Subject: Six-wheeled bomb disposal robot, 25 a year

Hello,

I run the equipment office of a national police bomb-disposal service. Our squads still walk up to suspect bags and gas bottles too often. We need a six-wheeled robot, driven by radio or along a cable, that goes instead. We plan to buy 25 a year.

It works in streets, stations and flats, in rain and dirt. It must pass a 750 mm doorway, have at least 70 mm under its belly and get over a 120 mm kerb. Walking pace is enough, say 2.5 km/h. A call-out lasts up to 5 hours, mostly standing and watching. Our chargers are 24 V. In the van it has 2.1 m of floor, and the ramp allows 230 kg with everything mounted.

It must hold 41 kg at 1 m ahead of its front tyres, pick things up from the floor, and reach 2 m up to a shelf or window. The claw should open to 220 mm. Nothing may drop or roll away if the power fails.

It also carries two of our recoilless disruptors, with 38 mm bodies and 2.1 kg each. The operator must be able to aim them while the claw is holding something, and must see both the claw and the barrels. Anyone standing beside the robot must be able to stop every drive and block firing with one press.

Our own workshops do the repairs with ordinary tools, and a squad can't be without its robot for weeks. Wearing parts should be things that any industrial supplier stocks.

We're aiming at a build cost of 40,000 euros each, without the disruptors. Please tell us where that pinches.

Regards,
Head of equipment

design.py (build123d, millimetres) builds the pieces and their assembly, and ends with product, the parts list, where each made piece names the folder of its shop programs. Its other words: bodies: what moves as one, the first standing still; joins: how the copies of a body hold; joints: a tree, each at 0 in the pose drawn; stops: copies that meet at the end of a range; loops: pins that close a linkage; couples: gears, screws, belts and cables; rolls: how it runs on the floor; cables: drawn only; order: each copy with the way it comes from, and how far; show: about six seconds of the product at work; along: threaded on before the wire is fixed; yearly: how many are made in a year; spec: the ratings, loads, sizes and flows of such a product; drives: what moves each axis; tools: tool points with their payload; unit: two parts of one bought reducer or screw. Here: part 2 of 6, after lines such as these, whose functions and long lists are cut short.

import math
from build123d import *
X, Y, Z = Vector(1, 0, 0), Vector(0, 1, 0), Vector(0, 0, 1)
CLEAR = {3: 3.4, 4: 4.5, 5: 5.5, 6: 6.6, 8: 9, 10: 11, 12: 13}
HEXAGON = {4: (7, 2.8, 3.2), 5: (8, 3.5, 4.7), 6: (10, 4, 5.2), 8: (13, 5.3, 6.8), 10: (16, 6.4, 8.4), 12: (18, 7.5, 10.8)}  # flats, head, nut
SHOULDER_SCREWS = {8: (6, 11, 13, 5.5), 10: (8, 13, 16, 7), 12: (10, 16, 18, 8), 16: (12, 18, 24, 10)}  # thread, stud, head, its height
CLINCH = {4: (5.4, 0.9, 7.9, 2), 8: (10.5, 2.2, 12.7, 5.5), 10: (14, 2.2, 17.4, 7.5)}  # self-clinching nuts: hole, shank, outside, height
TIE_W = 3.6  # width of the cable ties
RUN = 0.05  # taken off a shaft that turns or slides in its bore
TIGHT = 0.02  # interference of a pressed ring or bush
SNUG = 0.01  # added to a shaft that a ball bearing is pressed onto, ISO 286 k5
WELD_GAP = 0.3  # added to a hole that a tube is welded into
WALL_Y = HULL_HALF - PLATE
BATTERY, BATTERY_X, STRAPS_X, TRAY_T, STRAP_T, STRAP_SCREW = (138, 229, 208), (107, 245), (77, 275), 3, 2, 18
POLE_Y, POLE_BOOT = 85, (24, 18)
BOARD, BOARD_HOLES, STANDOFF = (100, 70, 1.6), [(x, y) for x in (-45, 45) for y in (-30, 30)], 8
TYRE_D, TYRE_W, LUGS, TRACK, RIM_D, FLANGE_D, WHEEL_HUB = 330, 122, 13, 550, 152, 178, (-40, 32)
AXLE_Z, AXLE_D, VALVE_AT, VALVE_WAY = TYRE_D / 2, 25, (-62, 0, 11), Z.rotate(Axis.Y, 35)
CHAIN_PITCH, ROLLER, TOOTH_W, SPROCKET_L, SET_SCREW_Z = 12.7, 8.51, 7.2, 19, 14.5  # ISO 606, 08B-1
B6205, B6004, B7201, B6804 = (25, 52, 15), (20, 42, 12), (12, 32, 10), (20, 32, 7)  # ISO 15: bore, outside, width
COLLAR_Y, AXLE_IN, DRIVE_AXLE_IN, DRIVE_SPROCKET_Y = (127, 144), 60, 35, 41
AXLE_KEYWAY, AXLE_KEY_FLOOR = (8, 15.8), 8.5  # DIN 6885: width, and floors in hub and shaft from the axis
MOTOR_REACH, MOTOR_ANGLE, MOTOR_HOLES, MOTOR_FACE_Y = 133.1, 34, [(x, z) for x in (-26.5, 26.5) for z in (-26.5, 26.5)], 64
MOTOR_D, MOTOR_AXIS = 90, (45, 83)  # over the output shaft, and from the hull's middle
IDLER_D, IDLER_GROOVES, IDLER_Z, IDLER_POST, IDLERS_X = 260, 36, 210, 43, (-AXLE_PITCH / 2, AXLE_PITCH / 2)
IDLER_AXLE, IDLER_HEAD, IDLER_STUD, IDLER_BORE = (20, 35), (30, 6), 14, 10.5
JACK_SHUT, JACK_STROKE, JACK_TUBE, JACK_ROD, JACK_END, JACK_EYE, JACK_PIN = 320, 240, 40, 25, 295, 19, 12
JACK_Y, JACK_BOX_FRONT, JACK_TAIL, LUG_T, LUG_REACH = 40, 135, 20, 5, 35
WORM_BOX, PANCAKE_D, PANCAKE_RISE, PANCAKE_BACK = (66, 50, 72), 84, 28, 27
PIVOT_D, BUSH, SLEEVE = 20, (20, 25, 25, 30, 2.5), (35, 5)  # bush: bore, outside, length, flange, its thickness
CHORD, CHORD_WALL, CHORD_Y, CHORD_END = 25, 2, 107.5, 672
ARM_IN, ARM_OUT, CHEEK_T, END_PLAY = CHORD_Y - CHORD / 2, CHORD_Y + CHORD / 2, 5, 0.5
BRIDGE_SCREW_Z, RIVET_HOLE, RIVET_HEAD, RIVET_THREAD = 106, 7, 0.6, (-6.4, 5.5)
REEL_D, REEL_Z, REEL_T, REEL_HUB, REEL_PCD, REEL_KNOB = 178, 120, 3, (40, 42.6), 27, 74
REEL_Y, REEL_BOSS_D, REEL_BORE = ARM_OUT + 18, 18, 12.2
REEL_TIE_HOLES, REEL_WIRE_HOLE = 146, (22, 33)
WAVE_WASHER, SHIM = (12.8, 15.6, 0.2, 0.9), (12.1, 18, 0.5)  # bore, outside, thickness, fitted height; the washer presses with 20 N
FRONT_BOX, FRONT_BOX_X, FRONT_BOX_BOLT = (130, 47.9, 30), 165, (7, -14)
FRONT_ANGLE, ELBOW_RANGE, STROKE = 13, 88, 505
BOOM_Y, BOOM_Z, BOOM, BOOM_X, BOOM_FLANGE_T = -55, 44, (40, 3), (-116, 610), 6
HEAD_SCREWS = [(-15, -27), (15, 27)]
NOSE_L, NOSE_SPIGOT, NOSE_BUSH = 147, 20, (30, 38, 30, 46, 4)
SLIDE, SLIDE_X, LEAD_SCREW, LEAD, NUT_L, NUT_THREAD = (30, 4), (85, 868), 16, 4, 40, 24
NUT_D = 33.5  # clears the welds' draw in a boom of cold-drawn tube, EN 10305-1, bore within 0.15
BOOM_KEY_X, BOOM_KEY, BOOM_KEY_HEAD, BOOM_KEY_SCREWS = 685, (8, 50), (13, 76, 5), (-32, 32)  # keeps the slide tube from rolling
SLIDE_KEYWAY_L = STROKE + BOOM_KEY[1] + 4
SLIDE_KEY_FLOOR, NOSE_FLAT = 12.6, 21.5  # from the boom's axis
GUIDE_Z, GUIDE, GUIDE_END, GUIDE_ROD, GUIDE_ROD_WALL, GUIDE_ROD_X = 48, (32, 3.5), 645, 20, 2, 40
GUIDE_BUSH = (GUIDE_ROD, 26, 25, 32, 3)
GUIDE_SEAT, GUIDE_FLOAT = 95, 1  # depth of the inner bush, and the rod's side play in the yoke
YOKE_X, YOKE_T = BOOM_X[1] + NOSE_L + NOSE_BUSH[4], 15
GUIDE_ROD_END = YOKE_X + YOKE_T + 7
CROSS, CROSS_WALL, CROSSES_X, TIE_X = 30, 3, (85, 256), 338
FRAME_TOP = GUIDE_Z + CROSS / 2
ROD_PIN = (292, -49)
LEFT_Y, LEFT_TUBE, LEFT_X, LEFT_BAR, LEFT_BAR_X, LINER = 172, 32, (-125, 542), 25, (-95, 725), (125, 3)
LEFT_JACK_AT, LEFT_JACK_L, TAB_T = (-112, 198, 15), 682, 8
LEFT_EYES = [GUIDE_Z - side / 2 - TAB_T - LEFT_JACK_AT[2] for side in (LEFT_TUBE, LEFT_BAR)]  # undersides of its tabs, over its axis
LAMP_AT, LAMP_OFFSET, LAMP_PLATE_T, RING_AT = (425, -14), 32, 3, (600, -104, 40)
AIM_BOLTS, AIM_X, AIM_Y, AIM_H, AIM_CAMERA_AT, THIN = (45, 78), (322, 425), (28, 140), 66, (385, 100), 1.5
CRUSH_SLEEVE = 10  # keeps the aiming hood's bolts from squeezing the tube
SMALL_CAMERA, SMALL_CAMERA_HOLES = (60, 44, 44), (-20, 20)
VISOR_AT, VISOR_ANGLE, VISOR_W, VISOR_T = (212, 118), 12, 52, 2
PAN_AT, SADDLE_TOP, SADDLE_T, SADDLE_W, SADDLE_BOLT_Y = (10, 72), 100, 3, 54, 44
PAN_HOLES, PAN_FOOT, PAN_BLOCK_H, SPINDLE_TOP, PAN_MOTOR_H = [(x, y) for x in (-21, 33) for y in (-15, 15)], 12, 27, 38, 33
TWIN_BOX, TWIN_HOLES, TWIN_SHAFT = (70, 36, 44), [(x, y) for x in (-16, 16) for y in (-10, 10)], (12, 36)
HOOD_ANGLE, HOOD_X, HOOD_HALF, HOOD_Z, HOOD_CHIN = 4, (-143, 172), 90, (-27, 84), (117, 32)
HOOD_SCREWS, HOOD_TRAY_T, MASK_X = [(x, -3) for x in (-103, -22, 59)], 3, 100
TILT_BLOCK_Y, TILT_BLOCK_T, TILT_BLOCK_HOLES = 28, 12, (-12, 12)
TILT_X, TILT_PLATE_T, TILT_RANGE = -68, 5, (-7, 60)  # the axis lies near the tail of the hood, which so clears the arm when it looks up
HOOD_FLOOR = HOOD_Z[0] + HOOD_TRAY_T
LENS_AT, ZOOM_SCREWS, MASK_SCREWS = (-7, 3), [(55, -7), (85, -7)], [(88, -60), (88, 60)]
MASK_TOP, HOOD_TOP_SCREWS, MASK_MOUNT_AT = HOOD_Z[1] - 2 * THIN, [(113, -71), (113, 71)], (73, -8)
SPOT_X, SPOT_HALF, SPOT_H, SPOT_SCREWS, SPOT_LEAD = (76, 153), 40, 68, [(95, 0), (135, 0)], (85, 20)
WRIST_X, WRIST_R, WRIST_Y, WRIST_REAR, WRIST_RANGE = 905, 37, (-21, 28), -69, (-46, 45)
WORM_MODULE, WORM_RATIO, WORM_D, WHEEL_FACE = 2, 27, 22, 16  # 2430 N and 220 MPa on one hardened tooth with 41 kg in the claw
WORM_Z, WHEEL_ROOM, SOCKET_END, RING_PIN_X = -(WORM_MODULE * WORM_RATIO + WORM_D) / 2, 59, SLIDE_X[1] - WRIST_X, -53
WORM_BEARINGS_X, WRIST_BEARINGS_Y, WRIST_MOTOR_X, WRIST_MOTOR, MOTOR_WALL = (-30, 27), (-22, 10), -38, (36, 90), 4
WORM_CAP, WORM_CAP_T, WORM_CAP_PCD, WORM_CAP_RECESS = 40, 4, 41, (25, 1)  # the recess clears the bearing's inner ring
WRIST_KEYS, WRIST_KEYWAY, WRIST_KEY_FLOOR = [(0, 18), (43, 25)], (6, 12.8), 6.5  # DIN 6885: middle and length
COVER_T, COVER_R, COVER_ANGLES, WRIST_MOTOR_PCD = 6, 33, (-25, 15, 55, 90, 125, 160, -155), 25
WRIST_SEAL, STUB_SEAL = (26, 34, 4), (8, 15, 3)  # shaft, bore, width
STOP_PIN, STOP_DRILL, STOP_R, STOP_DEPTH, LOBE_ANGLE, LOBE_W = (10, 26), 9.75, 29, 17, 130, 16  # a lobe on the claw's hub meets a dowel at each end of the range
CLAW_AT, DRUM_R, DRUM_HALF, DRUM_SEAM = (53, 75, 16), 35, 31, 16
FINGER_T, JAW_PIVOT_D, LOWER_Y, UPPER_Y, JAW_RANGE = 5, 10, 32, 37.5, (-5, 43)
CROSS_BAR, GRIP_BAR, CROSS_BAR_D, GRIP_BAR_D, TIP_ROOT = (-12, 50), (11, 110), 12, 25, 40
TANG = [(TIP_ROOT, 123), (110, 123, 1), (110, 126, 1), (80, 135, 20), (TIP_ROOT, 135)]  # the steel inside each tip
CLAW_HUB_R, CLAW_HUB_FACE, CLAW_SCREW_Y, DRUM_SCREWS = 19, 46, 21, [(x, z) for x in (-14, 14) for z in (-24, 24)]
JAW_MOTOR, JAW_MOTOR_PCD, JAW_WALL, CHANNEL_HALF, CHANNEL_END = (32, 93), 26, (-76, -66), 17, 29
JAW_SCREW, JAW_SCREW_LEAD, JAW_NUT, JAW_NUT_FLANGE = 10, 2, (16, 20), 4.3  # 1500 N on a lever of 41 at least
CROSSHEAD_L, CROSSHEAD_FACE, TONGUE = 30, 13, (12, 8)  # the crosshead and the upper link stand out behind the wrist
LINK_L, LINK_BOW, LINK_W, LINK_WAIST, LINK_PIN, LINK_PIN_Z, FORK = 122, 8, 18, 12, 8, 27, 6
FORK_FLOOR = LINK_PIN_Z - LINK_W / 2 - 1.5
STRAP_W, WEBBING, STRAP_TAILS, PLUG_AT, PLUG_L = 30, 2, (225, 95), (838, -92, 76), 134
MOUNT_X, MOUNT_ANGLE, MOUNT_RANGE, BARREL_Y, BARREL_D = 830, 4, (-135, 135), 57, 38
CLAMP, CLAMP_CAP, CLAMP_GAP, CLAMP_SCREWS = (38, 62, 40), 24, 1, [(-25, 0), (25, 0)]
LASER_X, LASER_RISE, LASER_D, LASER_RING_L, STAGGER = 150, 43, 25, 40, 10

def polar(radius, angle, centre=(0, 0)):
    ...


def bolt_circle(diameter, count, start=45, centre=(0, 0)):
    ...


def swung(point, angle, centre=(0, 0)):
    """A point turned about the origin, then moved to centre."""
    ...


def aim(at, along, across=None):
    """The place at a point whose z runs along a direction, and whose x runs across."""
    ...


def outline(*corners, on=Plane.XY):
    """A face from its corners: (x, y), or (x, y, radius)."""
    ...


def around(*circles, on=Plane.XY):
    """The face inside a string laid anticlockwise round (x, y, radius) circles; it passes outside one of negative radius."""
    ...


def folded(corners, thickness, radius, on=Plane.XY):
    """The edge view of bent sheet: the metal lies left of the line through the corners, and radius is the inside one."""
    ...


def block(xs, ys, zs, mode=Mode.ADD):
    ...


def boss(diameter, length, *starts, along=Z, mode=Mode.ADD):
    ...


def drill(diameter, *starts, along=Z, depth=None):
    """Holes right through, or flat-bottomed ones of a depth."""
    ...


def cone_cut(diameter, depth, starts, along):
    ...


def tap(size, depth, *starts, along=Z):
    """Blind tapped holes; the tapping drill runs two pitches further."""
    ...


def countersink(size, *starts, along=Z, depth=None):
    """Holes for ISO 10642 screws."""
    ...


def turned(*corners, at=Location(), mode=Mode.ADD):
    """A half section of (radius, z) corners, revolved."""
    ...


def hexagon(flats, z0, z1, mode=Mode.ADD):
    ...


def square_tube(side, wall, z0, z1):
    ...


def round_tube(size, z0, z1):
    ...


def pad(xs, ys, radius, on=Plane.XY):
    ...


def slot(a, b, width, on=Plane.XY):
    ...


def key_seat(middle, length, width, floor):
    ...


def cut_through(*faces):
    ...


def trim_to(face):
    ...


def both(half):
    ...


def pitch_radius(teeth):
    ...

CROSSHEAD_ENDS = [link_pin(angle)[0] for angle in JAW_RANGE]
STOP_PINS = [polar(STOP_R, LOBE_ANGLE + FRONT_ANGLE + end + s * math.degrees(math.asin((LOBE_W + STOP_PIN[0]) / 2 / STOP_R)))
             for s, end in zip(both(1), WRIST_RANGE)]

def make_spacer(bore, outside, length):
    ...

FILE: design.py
def make_reel_boss():
    with BuildPart() as reel_boss:
        boss(REEL_BOSS_D, REEL_Y - ARM_IN)
        chamfer(reel_boss.edges().filter_by(GeomType.CIRCLE), 0.5)
        tap(10, 19, (0, 0, 0))
    return reel_boss.part


def make_reel_flange():
    with BuildPart() as flange:
        boss(REEL_D, REEL_T)
        drill(13)
        countersink(3, *[(*hole, REEL_T) for hole in bolt_circle(REEL_PCD, 3, 0)], along=-Z)
        countersink(4, (REEL_KNOB, 0))
        drill(6, *bolt_circle(REEL_TIE_HOLES, 2, 90))
        drill(16, REEL_WIRE_HOLE)
    return flange.part


def make_reel_hub():
    with BuildPart() as hub:
        boss(*REEL_HUB)
        drill(REEL_BORE)
        chamfer(hub.edges().filter_by(GeomType.CIRCLE), 0.5)
        tap(3, 10, *[(*hole, 0) for hole in bolt_circle(REEL_PCD, 3, 0)])
        tap(3, 10, *[(*hole, REEL_HUB[1]) for hole in bolt_circle(REEL_PCD, 3, 0)], along=-Z)
    return hub.part


# ---------------------------------------------------------------- front arm

def make_boom_tube():
    with BuildPart() as tube:
        round_tube(BOOM, *BOOM_X)
    return tube.part


def make_boom_flange():
    with BuildPart() as flange:
        extrude(pad(both(WORM_BOX[1] / 2), both(WORM_BOX[2] / 2 + 1), 3), BOOM_FLANGE_T)
        drill(BOOM[0] + WELD_GAP)
        drill(CLEAR[6], *HEAD_SCREWS)
    return flange.part


def make_boom_nose():
    spigot, bore, seat, key = BOOM[0] / 2 - BOOM[1] - 0.1, SLIDE[0] / 2 + 0.5, (NOSE_BUSH[1] - TIGHT) / 2, BOOM_KEY_X - BOOM_X[1]
    with BuildPart() as nose:
        turned((bore, -NOSE_SPIGOT), (spigot - 0.3, -NOSE_SPIGOT), (spigot, 1 - NOSE_SPIGOT), (spigot, 0), (21, 0), (22.5, 1.5), (22.5, NOSE_L - 0.5),
               (22, NOSE_L), (seat + 0.5, NOSE_L), (seat, NOSE_L - 0.5), (seat, NOSE_L - NOSE_BUSH[2]), (bore, NOSE_L - NOSE_BUSH[2]))
        key_seat(key, BOOM_KEY_HEAD[1] + 3, BOOM_KEY_HEAD[0] + 3, NOSE_FLAT)
        key_seat(key, BOOM_KEY[1], BOOM_KEY[0], NOSE_FLAT - BOOM_KEY[0] + 1)
        drill(4, *[(NOSE_FLAT, 0, key + z) for z in BOOM_KEY_SCREWS], along=-X, depth=NOSE_FLAT)
    return nose.part


def make_boom_key():
    (width, length), (head_width, head_length, head) = BOOM_KEY, BOOM_KEY_HEAD
    with BuildPart() as key:
        with BuildSketch():
            SlotOverall(head_length, head_width)
        extrude(amount=head)
        with BuildSketch():
            SlotOverall(length - 0.2, width - RUN)
        extrude(amount=SLIDE_KEY_FLOOR + 0.2 - NOSE_FLAT)
        drill(CLEAR[4], *[(x, 0) for x in BOOM_KEY_SCREWS])
    return key.part


def make_guide_tube():
    r, bore, seat, start = GUIDE[0] / 2, GUIDE[0] / 2 - GUIDE[1], (GUIDE_BUSH[1] - TIGHT) / 2, CROSSES_X[1] + CROSS / 2
    with BuildPart() as tube:
        turned((bore, start), (r - 1, start), (r, start + 1), (r, GUIDE_END - 0.5), (r - 0.5, GUIDE_END), (seat + 0.5, GUIDE_END),
               (seat, GUIDE_END - 0.5), (seat, GUIDE_END - GUIDE_SEAT), (bore, GUIDE_END - GUIDE_SEAT))
    return tube.part


def make_cross_tube():
    with BuildPart() as tube:
        square_tube(CROSS, CROSS_WALL, BOOM_Y + 13, LEFT_Y - LEFT_TUBE / 2)
        drill(BOOM[0], (BOOM_Z - GUIDE_Z, 0, BOOM_Y), along=Y)
        drill(GUIDE_ROD + 2, along=Y)
        drill(RIVET_HOLE, *[(CROSS / 2, 0, PAN_AT[1] + y) for y in both(SADDLE_BOLT_Y)], along=-X, depth=CROSS_WALL)
    return tube.part


def make_tie_tube():
    with BuildPart() as tube:
        square_tube(CHORD, CHORD_WALL, 10, LEFT_Y - LEFT_TUBE / 2)
        drill(GUIDE[0], along=Y)
        drill(CRUSH_SLEEVE + 0.2, *[(0, 0, y) for y in AIM_BOLTS], along=X)
    return tube.part


def make_keel_plate():
    top = GUIDE_Z - CROSS / 2
    with BuildPart() as keel:
        extrude(around((0, 0, 23), (60, -54, -40), (222, -44, -30), (*ROD_PIN, 14), (300, top, 0), (50, top, 0)), LUG_T)
        drill(SLEEVE[0] + WELD_GAP)
        drill(JACK_PIN, ROD_PIN)
    return keel.part


def make_boom_lug():
    top = BOOM_Z - BOOM[0] / 2
    with BuildPart() as lug:
        extrude(around((*ROD_PIN, 14), (330, top, 0), (270, top, 0)), LUG_T)
        drill(JACK_PIN, ROD_PIN)
    return lug.part


def make_left_tube():
    with BuildPart() as tube:
        square_tube(LEFT_TUBE, CHORD_WALL, *LEFT_X)
    return tube.part


def make_liner():
    with BuildPart() as liner:
        extrude(pad(*[both(LEFT_TUBE / 2 - CHORD_WALL - 0.1)] * 2, 0.5), -LINER[0])
        extrude(pad(*[both(LEFT_TUBE / 2 + 0.5)] * 2, 2), LINER[1])
        cut_through(pad(*[both(LEFT_BAR / 2 + 0.2)] * 2, 1))
    return liner.part


def make_left_bar():
    with BuildPart() as bar:
        square_tube(LEFT_BAR, CHORD_WALL, *LEFT_BAR_X)
    return bar.part


def make_actuator_tab():
    with BuildPart() as tab:
        extrude(around((11, -8, 0), (0, LEFT_JACK_AT[1] - LEFT_Y, 11), (-11, -8, 0)), TAB_T)
        drill(6, (0, LEFT_JACK_AT[1] - LEFT_Y))
    return tab.part


def make_mount_plate():
    with BuildPart() as plate:
        extrude(pad((-150, 25), both(18), 3), LUG_T)
        drill(CLEAR[5], *TWIN_HOLES)
    return plate.part


def make_lamp_plate():
    with BuildPart() as plate:
        extrude(outline((385, BOOM_Z + 4, 2), (388, -52, 3), (456, -57, 3), (478, -38, 3), (472, BOOM_Z + 4, 2)), LAMP_PLATE_T)
        drill(CLEAR[8], LAMP_AT)
    return plate.part


def make_ring_tab():
    reach = BOOM_Y - BOOM[0] / 2 - RING_AT[1]
    with BuildPart() as tab:
        extrude(around((0, 0, 26), (reach, -8, 0), (reach, 12, 0)), LUG_T)
        drill(24)
        drill(4, *bolt_circle(40, 2, 15))
    return tab.part


def make_guide_ring():
    with BuildPart() as ring:
        boss(56, 5)
        drill(21)
        drill(CLEAR[4], *bolt_circle(40, 2, 15))
    return ring.part


def make_slide_tube():
    with BuildPart() as tube:
        boss(SLIDE[0] - RUN, SLIDE_X[1] - SLIDE_X[0], (0, 0, SLIDE_X[0]))
        drill(SLIDE[0] - 2 * SLIDE[1])
        drill(24, (0, 0, SLIDE_X[0]), depth=NUT_THREAD + 4)
        drill(6.1, (0, 0, YOKE_X + YOKE_T / 2), along=Y)
        drill(8.1, (0, 0, WRIST_X + RING_PIN_X), along=X)
        key_seat(BOOM_KEY_X - STROKE / 2, SLIDE_KEYWAY_L, BOOM_KEY[0], SLIDE_KEY_FLOOR)
    return tube.part


def make_guide_rod():
    with BuildPart() as rod:
        boss(GUIDE_ROD - RUN, GUIDE_ROD_END - GUIDE_ROD_X, (0, 0, GUIDE_ROD_X))
        drill(GUIDE_ROD - 2 * GUIDE_ROD_WALL)
        drill(6 + 2 * GUIDE_FLOAT, (0, 0, YOKE_X + YOKE_T / 2), along=Y)
    return rod.part


def make_yoke():
    with BuildPart() as yoke:
        extrude(outline((BOOM_Y - 21, BOOM_Z - 24, 14), (17, BOOM_Z - 24, 14), (17, BOOM_Z + 21, 10), (BOOM_Y - 21, BOOM_Z + 21, 14)), YOKE_T)
        drill(SLIDE[0], (BOOM_Y, BOOM_Z))
        cut_through(slot(*[(y, GUIDE_Z) for y in both(GUIDE_FLOAT)], GUIDE_ROD))
        heads = [(y, BOOM_Z + 21, YOKE_T / 2) for y in (BOOM_Y, 0)]
        drill(6, *heads, along=-Y)
        drill(6.1, *heads, along=-Y, depth=20)
    return yoke.part


def make_aim_hood():
    with BuildPart() as hood:
        extrude(folded([(AIM_Y[1], -AIM_H), (AIM_Y[1], 0), (AIM_Y[0], 0), (AIM_Y[0], -AIM_H)], VISOR_T, VISOR_T,
                       Plane.YZ.offset(AIM_X[0])), AIM_X[1] - AIM_X[0])
        drill(CLEAR[6], *[(TIE_X, y) for y in AIM_BOLTS])
        drill(CLEAR[4], *[(AIM_CAMERA_AT[0] + x, AIM_CAMERA_AT[1]) for x in SMALL_CAMERA_HOLES])
    return hood.part


def make_visor():
    half = VISOR_W / 2
    on_boom = [swung((x - VISOR_AT[0], z - VISOR_AT[1]), VISOR_ANGLE) for x, z in [(158, GUIDE_Z), (245, GUIDE_Z)]]
    with BuildPart() as visor:
        extrude(folded([(half, -46), (half, 0), (-half, 0), (-half, -100)], VISOR_T, VISOR_T, Plane.YZ), 60, both=True)
        trim_to(outline((*on_boom[0], 3), (48, on_boom[1][1], 3), (48, 1), (-48, 1), (-48, -50), on=Plane.XZ))
        drill(CLEAR[4], *[(x - 10, 0) for x in SMALL_CAMERA_HOLES])
    return visor.part


# ---------------------------------------------------------------- camera head

def make_head_saddle():
    crown, foot, rise = SADDLE_W / 2 - SADDLE_T, SADDLE_BOLT_Y + 14, SADDLE_TOP - SADDLE_T - FRAME_TOP - RIVET_HEAD
    with BuildPart() as saddle:
        extrude(folded([(-foot, 0), (-crown, 0), (-crown, rise), (crown, rise), (crown, 0), (foot, 0)], SADDLE_T, 4, Plane.YZ.offset(-30)),
                CROSSES_X[1] + CROSS / 2 - PAN_AT[0] + 30)
        drill(22)
        drill(CLEAR[4], *PAN_HOLES)
        drill(CLEAR[5], (FRONT_BOX_X + FRONT_BOX_BOLT[0], 0, rise + FRONT_BOX_BOLT[1]), along=Y)
        drill(6, *[(x - PAN_AT[0], y) for x in CROSSES_X for y in both(SADDLE_BOLT_Y)])
    return saddle.part


def make_pan_block():
    with BuildPart() as pan:
        extrude(pad((-27, 39), both(22), 5), PAN_FOOT)
        boss(41, PAN_BLOCK_H)
        drill(28)
        drill(B6804[1] - TIGHT, (0, 0, PAN_BLOCK_H), along=-Z, depth=2 * B6804[2])  # seat for two 6804
        drill(4, *PAN_HOLES)  # tapped; the screws come from below, since the spindle's flange covers the foot
        drill(CLEAR[5], (-27, 0, 7), along=X, depth=16)  # way to the spindle's set screw
    return pan.part


def make_pan_spindle():
    with BuildPart() as spindle:
        turned((0, 1), (9.5, 1), (10 + SNUG / 2, 1.5), (10 + SNUG / 2, PAN_BLOCK_H),  # seat for 6804
               (11.5, PAN_BLOCK_H), (11.5, SPINDLE_TOP - 5), (26, SPINDLE_TOP - 5),
               (26, SPINDLE_TOP - 0.5), (25.5, SPINDLE_TOP), (0, SPINDLE_TOP))
        drill(8)
        cone_cut(9, 4.5, [(0, 0, 1)], Z)  # lead-in for the motor's shaft
        drill(CLEAR[5], *TWIN_HOLES)
        drill(4, (-11, 0, 7), along=X, depth=9)
    return spindle.part


def make_tilt_plate():
    with BuildPart() as plate:
        extrude(pad((TILT_X - 25, 24), both(TWIN_BOX[1] / 2), 6), TILT_PLATE_T)
        drill(5, *TWIN_HOLES)
        drill(CLEAR[5], *[(TILT_X + x, y) for x, y in TWIN_HOLES])
    return plate.part


def make_tilt_block():
    with BuildPart() as tilt:
        extrude(outline((-18, HOOD_FLOOR, 1), (18, HOOD_FLOOR, 1), (18, 14, 8), (-18, 14, 8)), TILT_BLOCK_T)
        drill(TWIN_SHAFT[0])
        drill(5, (0, 14, TILT_BLOCK_T / 2), along=-Y, depth=12)
        tap(4, 10, *[(x, HOOD_FLOOR, TILT_BLOCK_T / 2) for x in TILT_BLOCK_HOLES], along=Y)
    return tilt.part


def make_hood_tray():
    half, low = HOOD_HALF - THIN, HOOD_Z[0]
    with BuildPart() as tray:
        extrude(folded([(-half, 6), (-half, low), (half, low), (half, 6)], HOOD_TRAY_T, 4, Plane.YZ.offset(HOOD_X[0] + 3)), HOOD_CHIN[0] - HOOD_X[0] - 3)
        cut_through(pad((-108, 34), both(28), 6))  # the tilt motor swings through here
        drill(CLEAR[4], *ZOOM_SCREWS, *[(TILT_X + x, y) for x in TILT_BLOCK_HOLES for y in both(TILT_BLOCK_Y + TILT_BLOCK_T / 2)])
        drill(CLINCH[4][0], *MASK_SCREWS)
        drill(CLINCH[4][0], *[(x, 0, z) for x, z in HOOD_SCREWS], along=Y)
    return tray.part


def make_camera_hood():
    (rear, front), (low, top), corner = HOOD_X, HOOD_Z, 2 * THIN + 0.3
    with BuildPart() as hood:
        extrude(folded([(HOOD_HALF, low), (HOOD_HALF, top), (-HOOD_HALF, top), (-HOOD_HALF, low)], THIN, THIN, Plane.YZ.offset(front)), rear + corner - front)
        extrude(folded([(rear + 10, top), (rear, top), (rear, low)], THIN, THIN, Plane.XZ), HOOD_HALF - corner, both=True)
        cut_through(outline((HOOD_CHIN[0], low), (front, low), (front, HOOD_CHIN[1]), on=Plane.XZ))
        drill(CLEAR[4], *[(x, 0, z) for x, z in HOOD_SCREWS], along=Y)
        drill(CLEAR[4], *SPOT_SCREWS, *HOOD_TOP_SCREWS)
        drill(8, SPOT_LEAD)
    return hood.part


def make_lens_mask():
    with BuildPart() as mask:
        extrude(folded([(MASK_X - 22, HOOD_FLOOR), (MASK_X + THIN, HOOD_FLOOR), (MASK_X + THIN, MASK_TOP), (MASK_X + 24, MASK_TOP)], THIN, THIN, Plane.XZ),
                HOOD_HALF - 9, both=True)
        drill(CLINCH[4][0], *HOOD_TOP_SCREWS)
        drill(CLEAR[4], (0, *MASK_MOUNT_AT), along=X)
        drill(46, (0, LENS_AT[0], LENS_AT[1] + 3), along=X)
        drill(CLEAR[4], *MASK_SCREWS)
        block((MASK_X - 25, MASK_X - THIN - 3), (LENS_AT[0] - 30, LENS_AT[0] + 30), (HOOD_FLOOR, HOOD_FLOOR + THIN), Mode.SUBTRACT)
    return mask.part


# ---------------------------------------------------------------- wrist and claw

def make_wrist_housing():
    near, far = WRIST_Y
    motor_screws = bolt_circle(WRIST_MOTOR_PCD, 4, centre=(0, WORM_Z))
    with BuildPart() as housing:
        extrude(around((WRIST_REAR + 3, WORM_Z - 18, 3), (WRIST_R - 3, WORM_Z - 18, 3), (0, 0, WRIST_R), (WRIST_REAR + 3, 18, 3),
                       on=Plane.XZ.offset(-far)), far - near)
        drill(WHEEL_ROOM, (0, near, 0), along=Y, depth=WRIST_BEARINGS_Y[1] - 1 - near)
        drill(B6004[1], (0, near, 0), along=Y, depth=WRIST_BEARINGS_Y[1] + B6004[2] - near)  # seat for 6004
        drill(WRIST_SEAL[1], along=Y)
        drill(B7201[1], (WRIST_R, 0, WORM_Z), along=-X, depth=WRIST_R - WORM_BEARINGS_X[0])  # seats for 7201, face to face
        drill(WORM_CAP_RECESS[0], (WORM_BEARINGS_X[0], 0, WORM_Z), along=-X, depth=WORM_CAP_RECESS[1])
        drill(WRIST_MOTOR[0], (WRIST_REAR, 0, WORM_Z), along=X, depth=WRIST_MOTOR_X - WRIST_REAR)
        drill(SLIDE[0], (WRIST_REAR, 0, 0), along=X, depth=SOCKET_END - WRIST_REAR)
        drill(10, (0, 0, WORM_Z), along=X)
        drill(CLEAR[3], *[(0, *hole) for hole in motor_screws], along=X)
        drill(6, *[(WRIST_R, *hole) for hole in motor_screws], along=-X, depth=WRIST_R - WRIST_MOTOR_X - MOTOR_WALL)
        drill(8, (RING_PIN_X, 0, 0), along=Y)
        drill(8.1, (RING_PIN_X, near, 0), along=Y, depth=-near)
        drill(STOP_PIN[0] - TIGHT, *[(x, far, z) for x, z in STOP_PINS], along=-Y, depth=STOP_DEPTH)
        drill(STOP_DRILL, *[(x, far, z) for x, z in STOP_PINS], along=-Y, depth=STOP_DEPTH + 1)
        tap(4, 11, *[(WRIST_R, *hole) for hole in bolt_circle(WORM_CAP_PCD, 4, centre=(0, WORM_Z))], along=-X)
        tap(3, 7, *[(x, near, z) for x, z in [polar(COVER_R, angle) for angle in COVER_ANGLES]], along=Y)
    return housing.part


def make_wrist_cover():
    spigot, seat, deep = (WHEEL_ROOM - RUN) / 2, B6004[1] / 2, WRIST_BEARINGS_Y[0] + B6004[2] - WRIST_Y[0]
    seal, floor = STUB_SEAL[1] / 2, COVER_T - 0.5
    crown = floor + STUB_SEAL[2]
    with BuildPart() as cover:
        turned((4.5, floor), (seal, floor), (seal, crown - 0.3), (seal + 0.3, crown), (seal + 3, crown), (seal + 5, COVER_T),
               (WRIST_R - 0.5, COVER_T), (WRIST_R, COVER_T - 0.5), (WRIST_R, 0), (spigot, 0), (spigot, 0.5 - deep), (spigot - 0.5, -deep),
               (seat + 0.5, -deep), (seat, 0.5 - deep), (seat, B6004[2] - deep), (17, B6004[2] - deep), (17, 3.5), (4.5, 3.5))  # seat for 6004
        drill(CLEAR[3], *[polar(COVER_R, angle) for angle in COVER_ANGLES])
    return cover.part


def make_worm_cap():
    with BuildPart() as cap:
        extrude(pad(*[both(WORM_CAP / 2)] * 2, 5), WORM_CAP_T)
        drill(WORM_CAP_RECESS[0], depth=WORM_CAP_RECESS[1])
        drill(CLEAR[4], *bolt_circle(WORM_CAP_PCD, 4))
    return cap.part


def make_wrist_shaft():
    collar, end = WRIST_BEARINGS_Y[0], CLAW_AT[1] - DRUM_SEAM - 0.5
    with BuildPart() as shaft:
        turned((0, -55), (3.5, -55), (4, -54.5), (4, collar - 2), (12, collar - 2), (12, collar), (10, collar), (10, end - 0.5), (9.5, end), (0, end))
        for middle, length in WRIST_KEYS:  # DIN 6885 keyways
            for floor in (WRIST_KEY_FLOOR, -WRIST_KEY_FLOOR - WRIST_KEYWAY[0]):
                key_seat(middle, length, WRIST_KEYWAY[0], floor)
        drill(5, (0, 0, CLAW_AT[1] - CLAW_SCREW_Y), along=Y)
    return shaft.part

def make_wrist_spacer():
    return make_spacer(20.1, WRIST_SEAL[0], CLAW_AT[1] - CLAW_HUB_FACE - WRIST_BEARINGS_Y[1] - B6004[2])


def make_claw_body():
    """Its z runs to the robot's right. The jaw motor lies in a channel of the drum, and the crosshead slides in a groove of the tail."""
    shaft, tail = (-CLAW_AT[0], -CLAW_AT[2]), math.floor(CROSSHEAD_ENDS[0] - CROSSHEAD_L / 2)
    with BuildPart() as body:
        boss(2 * DRUM_R, 2 * DRUM_SEAM, (0, 0, -DRUM_SEAM))
        cut_through(pad((JAW_WALL[1], CHANNEL_END), both(CHANNEL_HALF), 7))
        extrude(pad(JAW_WALL, both(CHANNEL_HALF), 2), DRUM_SEAM, both=True)
        block(JAW_WALL, both(JAW_SCREW / 2 + 0.5), (-DRUM_SEAM, JAW_SCREW / 2 + 0.5), Mode.SUBTRACT)
        drill(CLEAR[3], *[(JAW_WALL[0], *hole) for hole in bolt_circle(JAW_MOTOR_PCD, 4)], along=X, depth=JAW_WALL[1] - JAW_WALL[0])
        extrude(around((0, 0, DRUM_R), (tail + 3, 8, 3), (tail + 3, -8, 3), (*shaft, CLAW_HUB_R + 2), on=Plane.XY.offset(DRUM_SEAM)), DRUM_HALF - DRUM_SEAM)
        with BuildSketch(Plane.XY.offset(DRUM_HALF)) as hub:
            with Locations(Pos(*shaft) * Rot(0, 0, LOBE_ANGLE)):
                Circle(CLAW_HUB_R)
                RectangleRounded(STOP_R + 3, LOBE_W, 3, align=(Align.MIN, Align.CENTER))
            fillet(hub.vertices().filter_by(lambda corner: math.dist(tuple(corner)[:2], shaft) < CLAW_HUB_R + 0.1), 7)
        extrude(amount=CLAW_HUB_FACE - DRUM_HALF)
        drill(8)
        tap(4, 11, *[(*hole, -DRUM_SEAM) for hole in DRUM_SCREWS])
        drill(20, shaft)
        block([shaft[0] + x for x in both(WRIST_KEYWAY[1])], [shaft[1] + y for y in both(WRIST_KEYWAY[0] / 2)], (DRUM_SEAM, CLAW_HUB_FACE), Mode.SUBTRACT)  # DIN 6885
        drill(5.1, (*shaft, CLAW_SCREW_Y), along=-Y, depth=DRUM_R)
        extrude(slot((tail, 0), (JAW_WALL[0] - TONGUE[0] / 2 - 1, 0), TONGUE[0], Plane.XY.offset(DRUM_SEAM)), TONGUE[1], mode=Mode.SUBTRACT)
    return body.part


def make_claw_cover():
    thickness = DRUM_HALF - DRUM_SEAM
    with BuildPart() as cover:
        boss(2 * DRUM_R, thickness)
        chamfer(cover.edges().filter_by(GeomType.CIRCLE), 0.5)
        drill(8)
        countersink(4, *[(*hole, thickness) for hole in DRUM_SCREWS], along=-Z)
    return cover.part


def make_crosshead():
    """Its z runs to the robot's right. The nut screws into its middle, and a link is pinned in the fork at each end."""
    half, pins = CROSSHEAD_L / 2, [(0, y) for y in both(LINK_PIN_Z)]
    with BuildPart() as head:
        extrude(around((*pins[0], 8), (half - 3, -11, 3), (half - 3, 11, 3), (*pins[1], 8), (3 - half, 11, 3), (3 - half, -11, 3),
                       on=Plane.XY.offset(-CROSSHEAD_FACE)), CROSSHEAD_FACE + DRUM_SEAM - 2 * RUN)
        with BuildSketch():
            RectangleRounded(CROSSHEAD_L, TONGUE[0] - 2 * RUN, 2)
        extrude(amount=DRUM_SEAM + TONGUE[1] - 0.5)
        for s in both(1):
            block(both(half), (s * FORK_FLOOR, s * 2 * LINK_PIN_Z), both(FORK / 2), Mode.SUBTRACT)
        drill(JAW_NUT[0], along=X)
        drill(6, *pins)
        drill(LINK_PIN, *[(*pin, -CROSSHEAD_FACE) for pin in pins], depth=CROSSHEAD_FACE)
    return head.part


def finger_blank(hub):
    extrude(outline((-15, 0), (15, 0), (10, 55, 60), (24, 108, 20), (TIP_ROOT, 114), *TANG, (TIP_ROOT, 140), (11, 139, 8), (-3, 112, 30), (-26, 50, 20)), FINGER_T)
    boss(2 * hub, FINGER_T)


def make_finger(hub, outside):
    """outside: the z of the face that takes the screw heads."""
    with BuildPart() as finger:
        finger_blank(hub)
        drill(JAW_PIVOT_D)
        countersink(6, (*CROSS_BAR, outside), (*GRIP_BAR, outside), along=-Z if outside else Z)
    return finger.part


def make_upper_finger_right():
    return make_finger(16, FINGER_T)


def make_upper_finger_left():
    return make_finger(16, 0)


def make_lower_finger():
    return make_finger(DRUM_R, 0)


def make_lower_finger_left():
    return make_finger(DRUM_R, FINGER_T)


def make_finger_tip():
    with BuildPart() as tip:
        extrude(outline((TIP_ROOT, 112), (82, 122, 120), (124, 118, 1), (124, 122, 1), (84, 143, 70), (TIP_ROOT, 142), on=Plane.XY.offset(-2)), FINGER_T + 4)
        with BuildSketch(Plane.XY.offset(-0.15)):
            add(outline(*TANG))
            offset(amount=0.15)
        extrude(amount=FINGER_T + 0.3, mode=Mode.SUBTRACT)
    return tip.part


def make_jaw_bar(diameter, half):
    with BuildPart() as bar:
        boss(diameter, 2 * half, (0, 0, -half))
        chamfer(bar.edges().filter_by(GeomType.CIRCLE), 0.5)
        for s in both(1):
            tap(6, 13, (0, 0, s * half), along=Z * -s)
    return bar.part


def make_lower_cross_bar():
    return make_jaw_bar(CROSS_BAR_D - RUN, LOWER_Y)


def make_upper_cross_bar():
    return make_jaw_bar(CROSS_BAR_D - RUN, UPPER_Y)


def make_lower_grip_bar():
    return make_jaw_bar(GRIP_BAR_D, LOWER_Y)


def make_upper_grip_bar():
    return make_jaw_bar(GRIP_BAR_D, UPPER_Y)


def make_jaw_link():
    with BuildPart() as link:
        with BuildSketch():
            SlotArc(Edge.make_three_point_arc((0, 0), (LINK_L / 2, LINK_BOW), (LINK_L, 0)), LINK_WAIST)
            with Locations((0, 0), (LINK_L, 0)):
                Circle(LINK_W / 2)
        extrude(amount=FINGER_T)
        drill(LINK_PIN)
        drill(CROSS_BAR_D, (LINK_L, 0))
    return link.part


def make_grip_pad():
    with BuildPart() as grip:
        extrude(outline(*[(*polar(20 if k % 2 else 28, 22.5 * k), 3) for k in range(16)]), 10)
        drill(GRIP_BAR_D + 0.1)
    return grip.part


def make_tow_strap():
    long, short = STRAP_TAILS
    with BuildPart() as strap:
        extrude(slot((0, 0), (0, -long - 1), GRIP_BAR_D + 2 * WEBBING, Plane.XZ), STRAP_W / 2, both=True)
        cut_through(slot((0, 0), (0, -long - 1), GRIP_BAR_D, Plane.XZ))
        for s, tail in zip(both(1), (short, long)):
            block((0, s * GRIP_BAR_D), both(STRAP_W), (-2 * long, -tail), Mode.SUBTRACT)
    return strap.part


# ---------------------------------------------------------------- disruptor mount

def make_barrel_saddle():
    depth, width, length = CLAMP
    with BuildPart() as saddle:
        extrude(outline((CLAMP_GAP / 2, -width / 2), (22, -width / 2, 3), (depth, -13, 3), (depth, 13, 3), (22, width / 2, 3), (CLAMP_GAP / 2, width / 2)),
                length / 2, both=True)
        drill(BARREL_D)
        drill(TWIN_SHAFT[0], along=X)
        drill(6, (depth - 9, 0, length / 2), along=-Z, depth=length / 2)
        tap(6, 13, *[(CLAMP_GAP / 2, y, z) for y, z in CLAMP_SCREWS], along=X)
    return saddle.part


def make_barrel_cap():
    _, width, length = CLAMP
    with BuildPart() as cap:
        extrude(outline((-CLAMP_GAP / 2, -width / 2), (-CLAMP_GAP / 2, width / 2), (-CLAMP_CAP, width / 2, 1), (-CLAMP_CAP, -width / 2, 1)), length / 2, both=True)
        drill(BARREL_D)
        drill(CLEAR[6], *[(0, y, z) for y, z in CLAMP_SCREWS], along=X)
    return cap.part


def make_laser_ring():
    with BuildPart() as ring:
        extrude(around((0, 0, BARREL_D / 2 + 6), (24, 27, -9), (0, LASER_RISE, LASER_D / 2 + 4), (-24, 27, -9)), LASER_RING_L / 2, both=True)
        drill(BARREL_D + 0.1)
        drill(LASER_D + 0.1, (0, LASER_RISE))
        drill(5, (0, -BARREL_D / 2 - 6, 0), along=Y, depth=8)
        drill(4, (0, LASER_RISE + LASER_D / 2 + 4, 0), along=-Y, depth=6)
    return ring.part


# ---------------------------------------------------------------- standard parts

def shank(size, length):
    return [(0, -length), (0.4 * size, -length), (size / 2, 0.1 * size - length)]


def make_button_screw(size, length):
    head = {3: 5.7, 4: 7.6, 5: 9.5}.get(size, 1.75 * size) / 2
    with BuildPart() as screw:
        turned(*shank(size, length), (size / 2, 0), (head, 0), (0.9 * head, 0.22 * size), (0.4 * size, 0.55 * size), (0, 0.55 * size))
        hexagon(0.6 * size, 0.2 * size, size, Mode.SUBTRACT)
    return screw.part


def make_cap_screw(size, length):
    head = {3: 5.5, 4: 7, 5: 8.5, 6: 10, 8: 13}[size] / 2
    with BuildPart() as screw:
        turned(*shank(size, length), (size / 2, 0), (head, 0), (head, size), (0, size))
        hexagon(0.8 * size, 0.45 * size, size, Mode.SUBTRACT)
    return screw.part


def make_flat_screw(size, length):
    with BuildPart() as screw:
        turned(*shank(size, length), (size / 2, -0.62 * size), (1.12 * size, 0), (0, 0))
        hexagon(0.6 * size, -0.44 * size, 0, Mode.SUBTRACT)
    return screw.part


def make_set_screw(size, length):
    with BuildPart() as screw:
        turned(*shank(size, length), (size / 2, 0), (0, 0))
        hexagon(size / 2, -0.4 * length, 0, Mode.SUBTRACT)
    return screw.part


def make_bolt(size, length):
    with BuildPart() as bolt:
        turned(*shank(size, length), (size / 2, 0), (0, 0))
        hexagon(HEXAGON[size][0], 0, HEXAGON[size][1])
    return bolt.part


def make_lock_nut(size):
    flats, _, height = HEXAGON[size]
    with BuildPart() as nut:
        hexagon(flats, 0, height)
        turned((0, height), (0.47 * flats, height), (0.4 * flats, height + 0.3 * size), (0, height + 0.3 * size))
        drill(size)
    return nut.part


def make_rivet_nut():
    """As sold; the collar that setting folds behind the wall is left out."""
    neck, end = RIVET_THREAD[0], RIVET_THREAD[0] - RIVET_THREAD[1]
    with BuildPart() as nut:
        turned((2.8, RIVET_HEAD), (3.95, RIVET_HEAD), (3.95, 0), (RIVET_HOLE / 2, 0), (RIVET_HOLE / 2, end + 0.4), (3.1, end), (2.5, end), (2.5, neck), (2.8, neck))
    return nut.part


def make_tube_cap(bore):
    """Its ribs are drawn as they lie in the tube."""
    r = bore / 2
    ribs = [corner for z in (-2, -5, -8) for corner in ((r - 1, z), (r + TIGHT, z), (r + TIGHT, z - 1))]
    with BuildPart() as plug:
        turned((0, 2), (r + 2.5, 2, 1), (r + 2.5, 0), (r - 1, 0), *ribs, (r - 1, -11), (r - 2.5, -11), (r - 2.5, 0), (0, 0))
    return plug.part


def make_clinch_nut(size):
    hole, neck, outside, height = CLINCH[size]
    with BuildPart() as nut:
        turned((size / 2, -neck), (hole / 2, -neck), (hole / 2, 0), (outside / 2, 0), (outside / 2, height), (size / 2, height))
    return nut.part


def make_wave_washer():
    bore, outside, sheet, height = WAVE_WASHER
    rims = [Edge.make_spline([(*polar(d / 2, angle), (height - sheet) * (1 + math.cos(math.radians(3 * angle))) / 2) for angle in range(0, 360, 10)],
                             periodic=True) for d in (bore, outside)]
    with BuildPart() as washer:
        extrude(Face.make_surface_from_curves(*rims), sheet, dir=Z)
    return washer.part


def make_cable_tie(side, corner, cable=0):
    """Drawn tight round a tube, and round cables of a diameter that lie along its -x side."""
    with BuildPart() as tie:
        with BuildSketch():
            with Locations((-cable / 2, 0)):
                RectangleRounded(side + cable + 2, side + 2, corner + 1)
                RectangleRounded(side + cable, side, corner, mode=Mode.SUBTRACT)
        extrude(amount=TIE_W / 2, both=True)
        block(both(2.5), (-side / 2 - 0.5, -side / 2 - 5), both(TIE_W / 2 + 1))
    return tie.part


def make_round_tie(diameter):
    with BuildPart() as tie:
        boss(diameter + 2, TIE_W, (0, 0, -TIE_W / 2))
        block(both(2.5), (0, diameter / 2 + 5), both(TIE_W / 2 + 1))
        drill(diameter)
    return tie.part


def make_tie_mount():
    with BuildPart() as mount:
        extrude(pad(both(6), both(6), 2), 10)
        block(both(6), both(TIE_W / 2 + 0.2), (7.5, 9), Mode.SUBTRACT)
        drill(4, depth=7)
    return mount.part


def make_standoff():
    with BuildPart() as standoff:
        boss(1.18 * 5.5, STANDOFF)
        chamfer(standoff.edges().filter_by(GeomType.CIRCLE), 0.44)
        trim_to(outline(*bolt_circle(5.5 / math.cos(math.pi / 6), 6, 30)))
        drill(3, (0, 0, STANDOFF), along=-Z, depth=6)
        turned(*shank(3, 6), (1.5, -0.75), (1.175, -0.75), (1.175, 0), (0, 0))
    return standoff.part


def make_ring(bore, outside, width):
    with BuildPart() as ring:
        boss(outside, width)
        drill(bore)
    return ring.part


def make_wing(length=0):
    """An M6 wing nut, or with a length a wing screw."""
    with BuildPart() as wing:
        turned((0, 0), (6, 0), (4.8, 7.8), (0, 7.8))
        for s in both(1):
            extrude(outline((s * 4, 2.8), (s * 6, 2.8), (s * 16.5, 14, 2.5), (s * 10, 16, 2.5), (s * 4, 7.8), on=Plane.XZ), 1.2, both=True)
        if length:
            turned(*shank(6, length), (3, 0), (0, 0))
        else:
            drill(6)
    return wing.part


def make_shoulder_screw(diameter, length):
    """ISO 7379; the shoulder seats at z = 0."""
    size, stud, head, height = SHOULDER_SCREWS[diameter]
    with BuildPart() as screw:
        turned(*shank(size, stud), (size / 2, 0), (diameter / 2 - 0.02, 0), (diameter / 2 - 0.02, length), (head / 2, length),
               (head / 2, length + height), (0, length + height))
        hexagon(diameter / 2, length + height / 2, length + height, Mode.SUBTRACT)
    return screw.part


def make_inner_ring(bore, outside, width):
    return make_ring(bore, bore + 0.32 * (outside - bore), width)


def make_outer_ring(bore, outside, width):
    return make_ring(bore + 0.32 * (outside - bore) + 0.1, outside, width)


def make_bush(bore, outside, length, flange, lip):
    with BuildPart() as bush:
        turned((bore / 2, lip - length), (outside / 2 - 0.5, lip - length), (outside / 2, lip - length + 0.5), (outside / 2, 0),
               (flange / 2, 0), (flange / 2, lip), (bore / 2 + 0.5, lip), (bore / 2, lip - 0.5))
    return bush.part


def make_seal(shaft, bore, width):
    lip, rim, wall = shaft / 2, bore / 2, 0.3 * width
    with BuildPart() as seal:
        turned((lip, width), (lip, wall / 2), (lip + wall, wall / 2), (lip + wall, width - wall), (rim - wall, width - wall), (rim - wall, 0), (rim, 0), (rim, width))
    return seal.part


def make_dowel(diameter, length):
    with BuildPart() as dowel:
        boss(diameter + SNUG, length)  # ISO 8734, m6
        chamfer(dowel.edges().filter_by(GeomType.CIRCLE), 0.6)
    return dowel.part


def make_circlip():
    with BuildPart() as clip:
        boss(29, 1.2, (0, 0.6))
        boss(6, 1.2, (-4.5, -13.3), (4.5, -13.3))
        drill(23.9)
        block(both(2.1), (-20, 0), both(2), Mode.SUBTRACT)
    return clip.part


def make_key(width, height, length):
    with BuildPart() as key:
        with BuildSketch():
            SlotOverall(length, width)
        extrude(amount=height)
        chamfer(key.faces().sort_by(Axis.Z)[0].edges() + key.faces().sort_by(Axis.Z)[-1].edges(), 0.3)
    return key.part


# ---------------------------------------------------------------- bought units

def make_tyre():
    r, half, bead = TYRE_D / 2, TYRE_W / 2, RIM_D / 2
    slant = Pos(0, 0, 18) * Rot(-30, 0, 0)
    with BuildPart() as lug:
        extrude(slant * outline((r - 20, -34), (r - 3, -29), (r, -8), (r, 8), (r - 9, 40), (r - 15, 46), (r - 38, 43), (r - 25, 30), (r - 18, 0), on=Plane.XZ), 12, both=True)
        trim_to(slant * outline((r - 40, -11), (r + 1, -6), (r + 1, 6), (r - 40, 11)))
    wall = [(bead, 32), (bead, 46), (FLANGE_D / 2 + 0.5, 46), (FLANGE_D / 2 + 3, 53), (r - 48, half + 1, 40), (r - 20, half - 9, 18), (r - 13, 17)]
    air = [(r - 22, 15), (r - 28, half - 17), (r - 48, half - 8), (bead + 16, 38)]
    with BuildPart() as tyre:
        turned(*wall, *[(c[0], -c[1], *c[2:]) for c in wall[::-1]], *[(x, -z) for x, z in air[::-1]], *air)
        for s in both(1):  # a rib on each sidewall
            turned((r - 45, s * (half - 5)), (r - 42, s * (half - 5)), (r - 42.5, s * (half + 0.5)), (r - 44.5, s * (half + 1)))
        with PolarLocations(0, LUGS):
            add([lug.part, mirror(lug.part, Plane.XY, mode=Mode.PRIVATE).rotate(Axis.Z, 180 / LUGS)])
    return tyre.part


def make_rim():
    seat, lip, (inner, outer) = RIM_D / 2, FLANGE_D / 2, WHEEL_HUB
    half = [(20, 4), (40, 4, 10), (56, 10, 6), (64, 12, 4), (66, 28, 3), (seat - 3, 31, 3), (seat - 2.5, 48.5, 5), (lip - 3, 49), (lip, 52), (lip, 46), (seat, 46), (seat, 28), (69, 24), (67, 8)]
    with BuildPart() as rim:
        turned((0, outer), (20, outer), *half, *[(c[0], -c[1], *c[2:]) for c in half[::-1]], (20, inner), (0, inner))
        drill(AXLE_D + 0.04)
        drill(12, VALVE_AT, along=VALVE_WAY, depth=20)
        drill(8, VALVE_AT, along=-VALVE_WAY, depth=25)
        block((0, AXLE_KEYWAY[1]), both(AXLE_KEYWAY[0] / 2), both(50), Mode.SUBTRACT)  # DIN 6885 keyway
    return rim.part


def make_valve():
    with BuildPart() as valve:
        turned((0, -4), (4, -4), (4, 0), (6, 0), (4, 8), (4, 24), (5, 24), (5, 33), (0, 33))
    return valve.part


def make_idler_tyre():
    r = IDLER_D / 2
    with BuildPart() as tyre:
        turned((62, 1), (r, 0, 8), *[(r - deep, z + step) for z in (10, 18) for deep, step in ((0, 0), (2, 0), (2, 2), (0, 2))], (r, 30, 8), (62, 29))
        with PolarLocations(r, IDLER_GROOVES):
            Box(3, 2, 60, mode=Mode.SUBTRACT)
    return tyre.part


def make_idler_hub():
    bore, end = IDLER_AXLE[0] / 2, IDLER_AXLE[1] - 0.2
    with BuildPart() as hub:
        turned((bore, 0.2), (16, 0.2), (16, 10), (56, 10), (56, 1), (62, 1), (62, 30), (54, 30, 2), (48, 19, 3), (16, 19), (16, end), (bore, end))
    return hub.part


def make_sprocket(teeth, bore, key, hub, set_screw=False):
    r, seat = pitch_radius(teeth), 0.505 * ROLLER
    gap = around((r, 0, seat), (r + 6, -7.5, 0), (r + 6, 7.5, 0))
    with BuildPart() as sprocket:
        with BuildSketch():
            Circle(r + 3)
            with PolarLocations(0, teeth):
                add(gap, mode=Mode.SUBTRACT)
        extrude(amount=TOOTH_W)
        boss(hub, SPROCKET_L)
        drill(bore + 0.04)
        block((0, bore / 2 + 3.3), both(key / 2), (0, SPROCKET_L), Mode.SUBTRACT)  # DIN 6885 keyway
        if set_screw:
            drill(6, (hub / 2, 0, SET_SCREW_Z), along=-X, depth=hub / 2)
    return sprocket.part


def make_chain(pins):
    """Rollers between two rows of side plates, drawn as one loop."""
    points = [Vector(*pin) for pin in pins]
    outward = [Z.cross(after - before).normalized() for before, after in zip(points[-1:] + points, points[1:] + points[:1])]
    rims = []
    for s in both(1):
        waists = [(a + b) / 2 + Z.cross(b - a).normalized() * (s * 4) for a, b in zip(points, points[1:] + points[:1])]
        rims.append(Wire([Edge.make_three_point_arc(waists[k - 1], point + outward[k] * (s * 5.9), waists[k]) for k, point in enumerate(points)]))
    plates = Face(rims[1], [rims[0]])
    with BuildPart() as chain:
        for z in (-7.25, 3.9):
            extrude(Pos(0, 0, z) * plates, 3.35, dir=Z)
        boss(ROLLER, 7.8, *[(*pin, -3.9) for pin in pins])
    return chain.part


def make_gear_motor(hand):
    """Worm box, motor and brake; z runs outward along the output shaft, and hand is the side on which the motor lies."""
    r = MOTOR_D / 2
    with BuildPart() as motor:
        extrude(pad(both(52), both(52), 10, Plane.XY.offset(MOTOR_FACE_Y)), WALL_Y - MOTOR_FACE_Y)
        turned((0, -48), (18, -48), (18, 52), (r, 52), (r, 66), (r - 2, 66), (r - 2, 200), (r, 200), (r, 212), (r - 4, 212), (r - 4, 250, 5), (0, 250),
               at=aim((0, hand * MOTOR_AXIS[0], MOTOR_AXIS[1]), X))
        drill(20.1, (0, 0, MOTOR_FACE_Y), depth=55)
        drill(50.1, (0, 0, 77.9), depth=20.2)
        drill(8, *[(x, y, WALL_Y) for x, y in MOTOR_HOLES], along=-Z, depth=18)
    return motor.part


def make_motor_shaft():
    with BuildPart() as shaft:
        boss(20, MOTOR_FACE_Y + 54.9 - DRIVE_SPROCKET_Y, (0, 0, DRIVE_SPROCKET_Y))
        boss(50, 20, (0, 0, 78))
        block((0, 12.5), both(3), (DRIVE_SPROCKET_Y, DRIVE_SPROCKET_Y + SPROCKET_L))  # its key
    return shaft.part


def worm_head(front):
    """The square worm box of a jack, ending at x = front, with its flat motor on the left."""
    length, width, height = WORM_BOX
    extrude(pad((front - length, front), both(height / 2), 5, Plane.XZ), width / 2, both=True)
    block((front - length + 10, front - 10), (-width / 2, 0.6 - width / 2), (-26, 4), Mode.SUBTRACT)  # recess of the rating plate
    boss(7, 2, *[(front - x, -width / 2, 20) for x in (14, 50)], along=-Y)
    r = PANCAKE_D / 2
    turned((0, 25), (r - 9, 25), (r - 5, 28), (r, 28), (r, 32), (r - 1.5, 33), (r, 34), (r, 38), (r - 5, 38), (r - 5, 48, 4), (0, 48),
           at=aim((front - PANCAKE_BACK, 0, PANCAKE_RISE), Y))


def make_jack_head():
    with BuildPart() as head:
        extrude(around((0, 0, 13), (JACK_TAIL - 1, -12, 0), (JACK_TAIL - 1, 12, 0), on=Plane.XZ), JACK_EYE / 2, both=True)
        boss(32, 53, (JACK_TAIL - 3, 0, 0), along=X)
        worm_head(JACK_BOX_FRONT)
        drill(JACK_PIN, along=Y)
        drill(JACK_ROD + 0.2, (JACK_BOX_FRONT, 0, 0), along=-X, depth=JACK_BOX_FRONT - JACK_TAIL)
    return head.part


def make_jack_barrel():
    with BuildPart() as barrel:
        turned((JACK_ROD / 2 + 0.1, JACK_BOX_FRONT), (JACK_TUBE / 2 - 5, JACK_BOX_FRONT), (JACK_TUBE / 2 - 5, JACK_BOX_FRONT + 6), (JACK_TUBE / 2, JACK_BOX_FRONT + 10),
               (JACK_TUBE / 2, JACK_END - 4), (16, JACK_END - 4), (15, JACK_END), (JACK_ROD / 2 - 0.9, JACK_END),
               (JACK_ROD / 2 - 0.9, JACK_TAIL + 12 + JACK_STROKE), (JACK_ROD / 2 + 0.1, JACK_TAIL + 12 + JACK_STROKE), at=aim((0, 0, 0), X))
    return barrel.part


def make_jack_rod():
    """Its eye is at the origin. It draws back through the hollow worm wheel into the tail, and its collar ends the stroke."""
    r, tail = JACK_ROD / 2, JACK_TAIL - JACK_SHUT
    with BuildPart() as rod:
        turned((0, tail), (r, tail), (r, tail + 12), (r - 1, tail + 12), (r - 1, -48), (r - 4, -48), (r - 4, -34), (r - 1, -34), (r - 1, 10), (r - 4, 13), (0, 13),
               at=aim((0, 0, 0), X))
        extrude(outline(*bolt_circle(22, 6, 0), on=Plane.YZ.offset(-48)), 10)  # the eye's lock nut
        for s in both(1):
            block((-34, 14), (s * JACK_EYE / 2, s * r), both(r), Mode.SUBTRACT)
        drill(JACK_PIN, along=Y)
    return rod.part


def make_extension_head():
    with BuildPart() as head:
        worm_head(0)
        extrude(around((-92, -8, 11), (-60, -21, 0), (-60, 5, 0), on=Plane.XZ), JACK_EYE / 2, both=True)
        drill(JACK_PIN, (-92, 0, -8), along=Y)
        drill(LEAD_SCREW + 0.1, along=-X, depth=50)
        drill(36.1, (-24.9, 0, 0), along=-X, depth=14.2)
        drill(6, *[(0, y, z) for y, z in HEAD_SCREWS], along=-X, depth=14)
    return head.part


def make_lead_screw():
    with BuildPart() as screw:
        boss(LEAD_SCREW, BOOM_X[1] - BOOM_X[0] + 40, (0, 0, -49.9))
        boss(36, 14, (0, 0, -39))  # worm wheel, which takes the thrust
    return screw.part


def make_lead_nut():
    with BuildPart() as nut:
        turned((LEAD_SCREW / 2 + 0.05, -NUT_L), (NUT_D / 2, -NUT_L), (NUT_D / 2, 0), (12, 0), (12, NUT_THREAD), (LEAD_SCREW / 2 + 0.05, NUT_THREAD))
    return nut.part


def make_left_actuator():
    """The eye at the origin lies under its tab."""
    with BuildPart() as case:
        turned((0, 14), (14, 14), (15, 15), (15, LEFT_JACK_L - 24), (12, LEFT_JACK_L - 20), (8.1, LEFT_JACK_L - 20), (8.1, 130 + STROKE), (10.1, 130 + STROKE),
               (10.1, 110), (0, 110), at=aim((0, 0, 0), X))
        extrude(around((0, 0, 9), (16, -7, 0), (16, 7, 0), on=Plane.XY.offset(LEFT_EYES[0] - 11.8)), 11.6)
        drill(8)
    return case.part


def make_left_rod():
    with BuildPart() as rod:
        turned((0, 110), (10, 110), (10, 130), (8, 130), (8, LEFT_JACK_L - 10), (0, LEFT_JACK_L - 10), at=aim((0, 0, 0), X))
        extrude(around((LEFT_JACK_L, 0, 9), (LEFT_JACK_L - 18, 6, 0), (LEFT_JACK_L - 18, -6, 0), on=Plane.XY.offset(LEFT_EYES[1] - 11.8)), 11.6)
        drill(8, (LEFT_JACK_L, 0))
    return rod.part


def d_shaft(diameter, z0, z1, *flats):
    boss(diameter - 0.02, z1 - z0, (0, 0, z0))
    for span in flats:
        block((diameter / 2 - 1, diameter), both(diameter), span, Mode.SUBTRACT)


def make_twin_motor():
    length, width, height = TWIN_BOX
    with BuildPart() as motor:
        extrude(pad((25 - length, 25), both(height / 2), 4, Plane.XZ), width / 2, both=True)
        boss(32, 55, (25 - length, 0, 0), along=-X)
        drill(TWIN_SHAFT[0] + 0.1, along=Y)
        for s in both(1):
            drill(5, *[(x, y, s * height / 2) for x, y in TWIN_HOLES], along=Z * -s, depth=10)
    return motor.part


def make_twin_shaft():
    diameter, half = TWIN_SHAFT
    with BuildPart() as shaft:
        d_shaft(diameter, -half, half, (-half, -20), (20, half))
    return shaft.part


def make_pan_motor():
    with BuildPart() as motor:
        extrude(pad((-26, 40), both(20), 3), -PAN_MOTOR_H)
        boss(31.5, 52, (40, 0, -PAN_MOTOR_H / 2), along=X)
        boss(13, 1)
        drill(8.1)
        drill(CLEAR[4], *PAN_HOLES)
    return motor.part


def make_pan_shaft():
    with BuildPart() as shaft:
        d_shaft(8, -PAN_MOTOR_H, 15, (3, 15))
    return shaft.part


def make_wrist_motor():
    diameter, length = WRIST_MOTOR
    with BuildPart() as motor:
        turned((0, -length), (diameter / 2 - 1, -length, 2), (diameter / 2 - 1, -42), (diameter / 2 - RUN, -42), (diameter / 2 - RUN, 0), (0, 0))
        drill(8.1, along=-Z, depth=15)
        drill(3, *[(*hole, 0) for hole in bolt_circle(WRIST_MOTOR_PCD, 4)], along=-Z, depth=6)
    return motor.part


def make_wrist_motor_shaft():
    with BuildPart() as shaft:
        d_shaft(8, -14.9, 28, (7, 28))
    return shaft.part


def make_worm():
    (rear, front), seat, tip = WORM_BEARINGS_X, (B7201[0] + SNUG) / 2, WORM_D / 2 + WORM_MODULE
    with BuildPart() as worm:
        turned((0, rear), (seat, rear), (seat, rear + B7201[2]), (8.5, rear + B7201[2]), (8.5, -16), (tip, -13), (tip, 13), (8.5, 16), (8.5, front),
               (seat, front), (seat, front + B7201[2]), (0, front + B7201[2]))
        drill(8, (0, 0, rear), depth=22)
        block((3.02, 4), both(3), (rear, rear + 22))  # flat in the bore
    return worm.part


def make_worm_wheel():
    root, half = WORM_MODULE * (WORM_RATIO / 2 - 1.2), WHEEL_FACE / 2
    with BuildPart() as wheel:
        turned((10.02, -10), (13.5, -10), (13.5, -9), (16, -9), (16, -half), (root, -half), (root, half), (16, half), (16, 9), (13.5, 9), (13.5, 10), (10.02, 10))
        block(both(WRIST_KEYWAY[1]), both(WRIST_KEYWAY[0] / 2), both(10), Mode.SUBTRACT)  # DIN 6885 keyways
    return wheel.part


def make_jaw_motor():
    """Motor, planetary gear and thrust bearing; its face is at the origin."""
    diameter, length = JAW_MOTOR
    with BuildPart() as motor:
        turned((0, -length), (diameter / 2 - 1, -length, 2), (diameter / 2 - 1, -45), (diameter / 2 - 2 * RUN, -45), (diameter / 2 - 2 * RUN, 0), (0, 0))
        drill(JAW_SCREW + 0.1, along=-Z, depth=20)
        drill(18.1, (0, 0, -7.9), along=-Z, depth=6.2)
        drill(3, *[(*hole, 0) for hole in bolt_circle(JAW_MOTOR_PCD, 4)], along=-Z, depth=7)
    return motor.part


def make_jaw_output():
    """The lead screw, with its thrust collar, and a collar at its end that stops the nut."""
    end = JAW_WALL[1] - CROSSHEAD_ENDS[0] - CROSSHEAD_L / 2 + JAW_NUT[1]
    with BuildPart() as screw:
        boss(JAW_SCREW, end + 19.9, (0, 0, -19.9))
        boss(18, 6, (0, 0, -14))
        boss(JAW_SCREW + 3, 4, (0, 0, end))
    return screw.part


def make_jaw_nut():
    with BuildPart() as nut:
        boss(*JAW_NUT)
        hexagon(17, -JAW_NUT_FLANGE, 0)
        drill(JAW_SCREW + 0.1)
    return nut.part


def make_ring_pin():
    with BuildPart() as pin:
        turned((0, -50), (3, -50), (4, -49), (4, 0), (6, 0), (6, 8), (0, 8))
        with Locations(Pos(0, 13, 5)):
            Torus(14, 1.5)
    return pin.part


def make_battery():
    length, width, height = BATTERY
    with BuildPart() as battery:
        extrude(pad(both(length / 2), both(width / 2), 6), height)
        chamfer(battery.edges().group_by(Axis.Z)[0], 4)
        boss(*POLE_BOOT, *[(0, y, height) for y in both(POLE_Y)])
    return battery.part
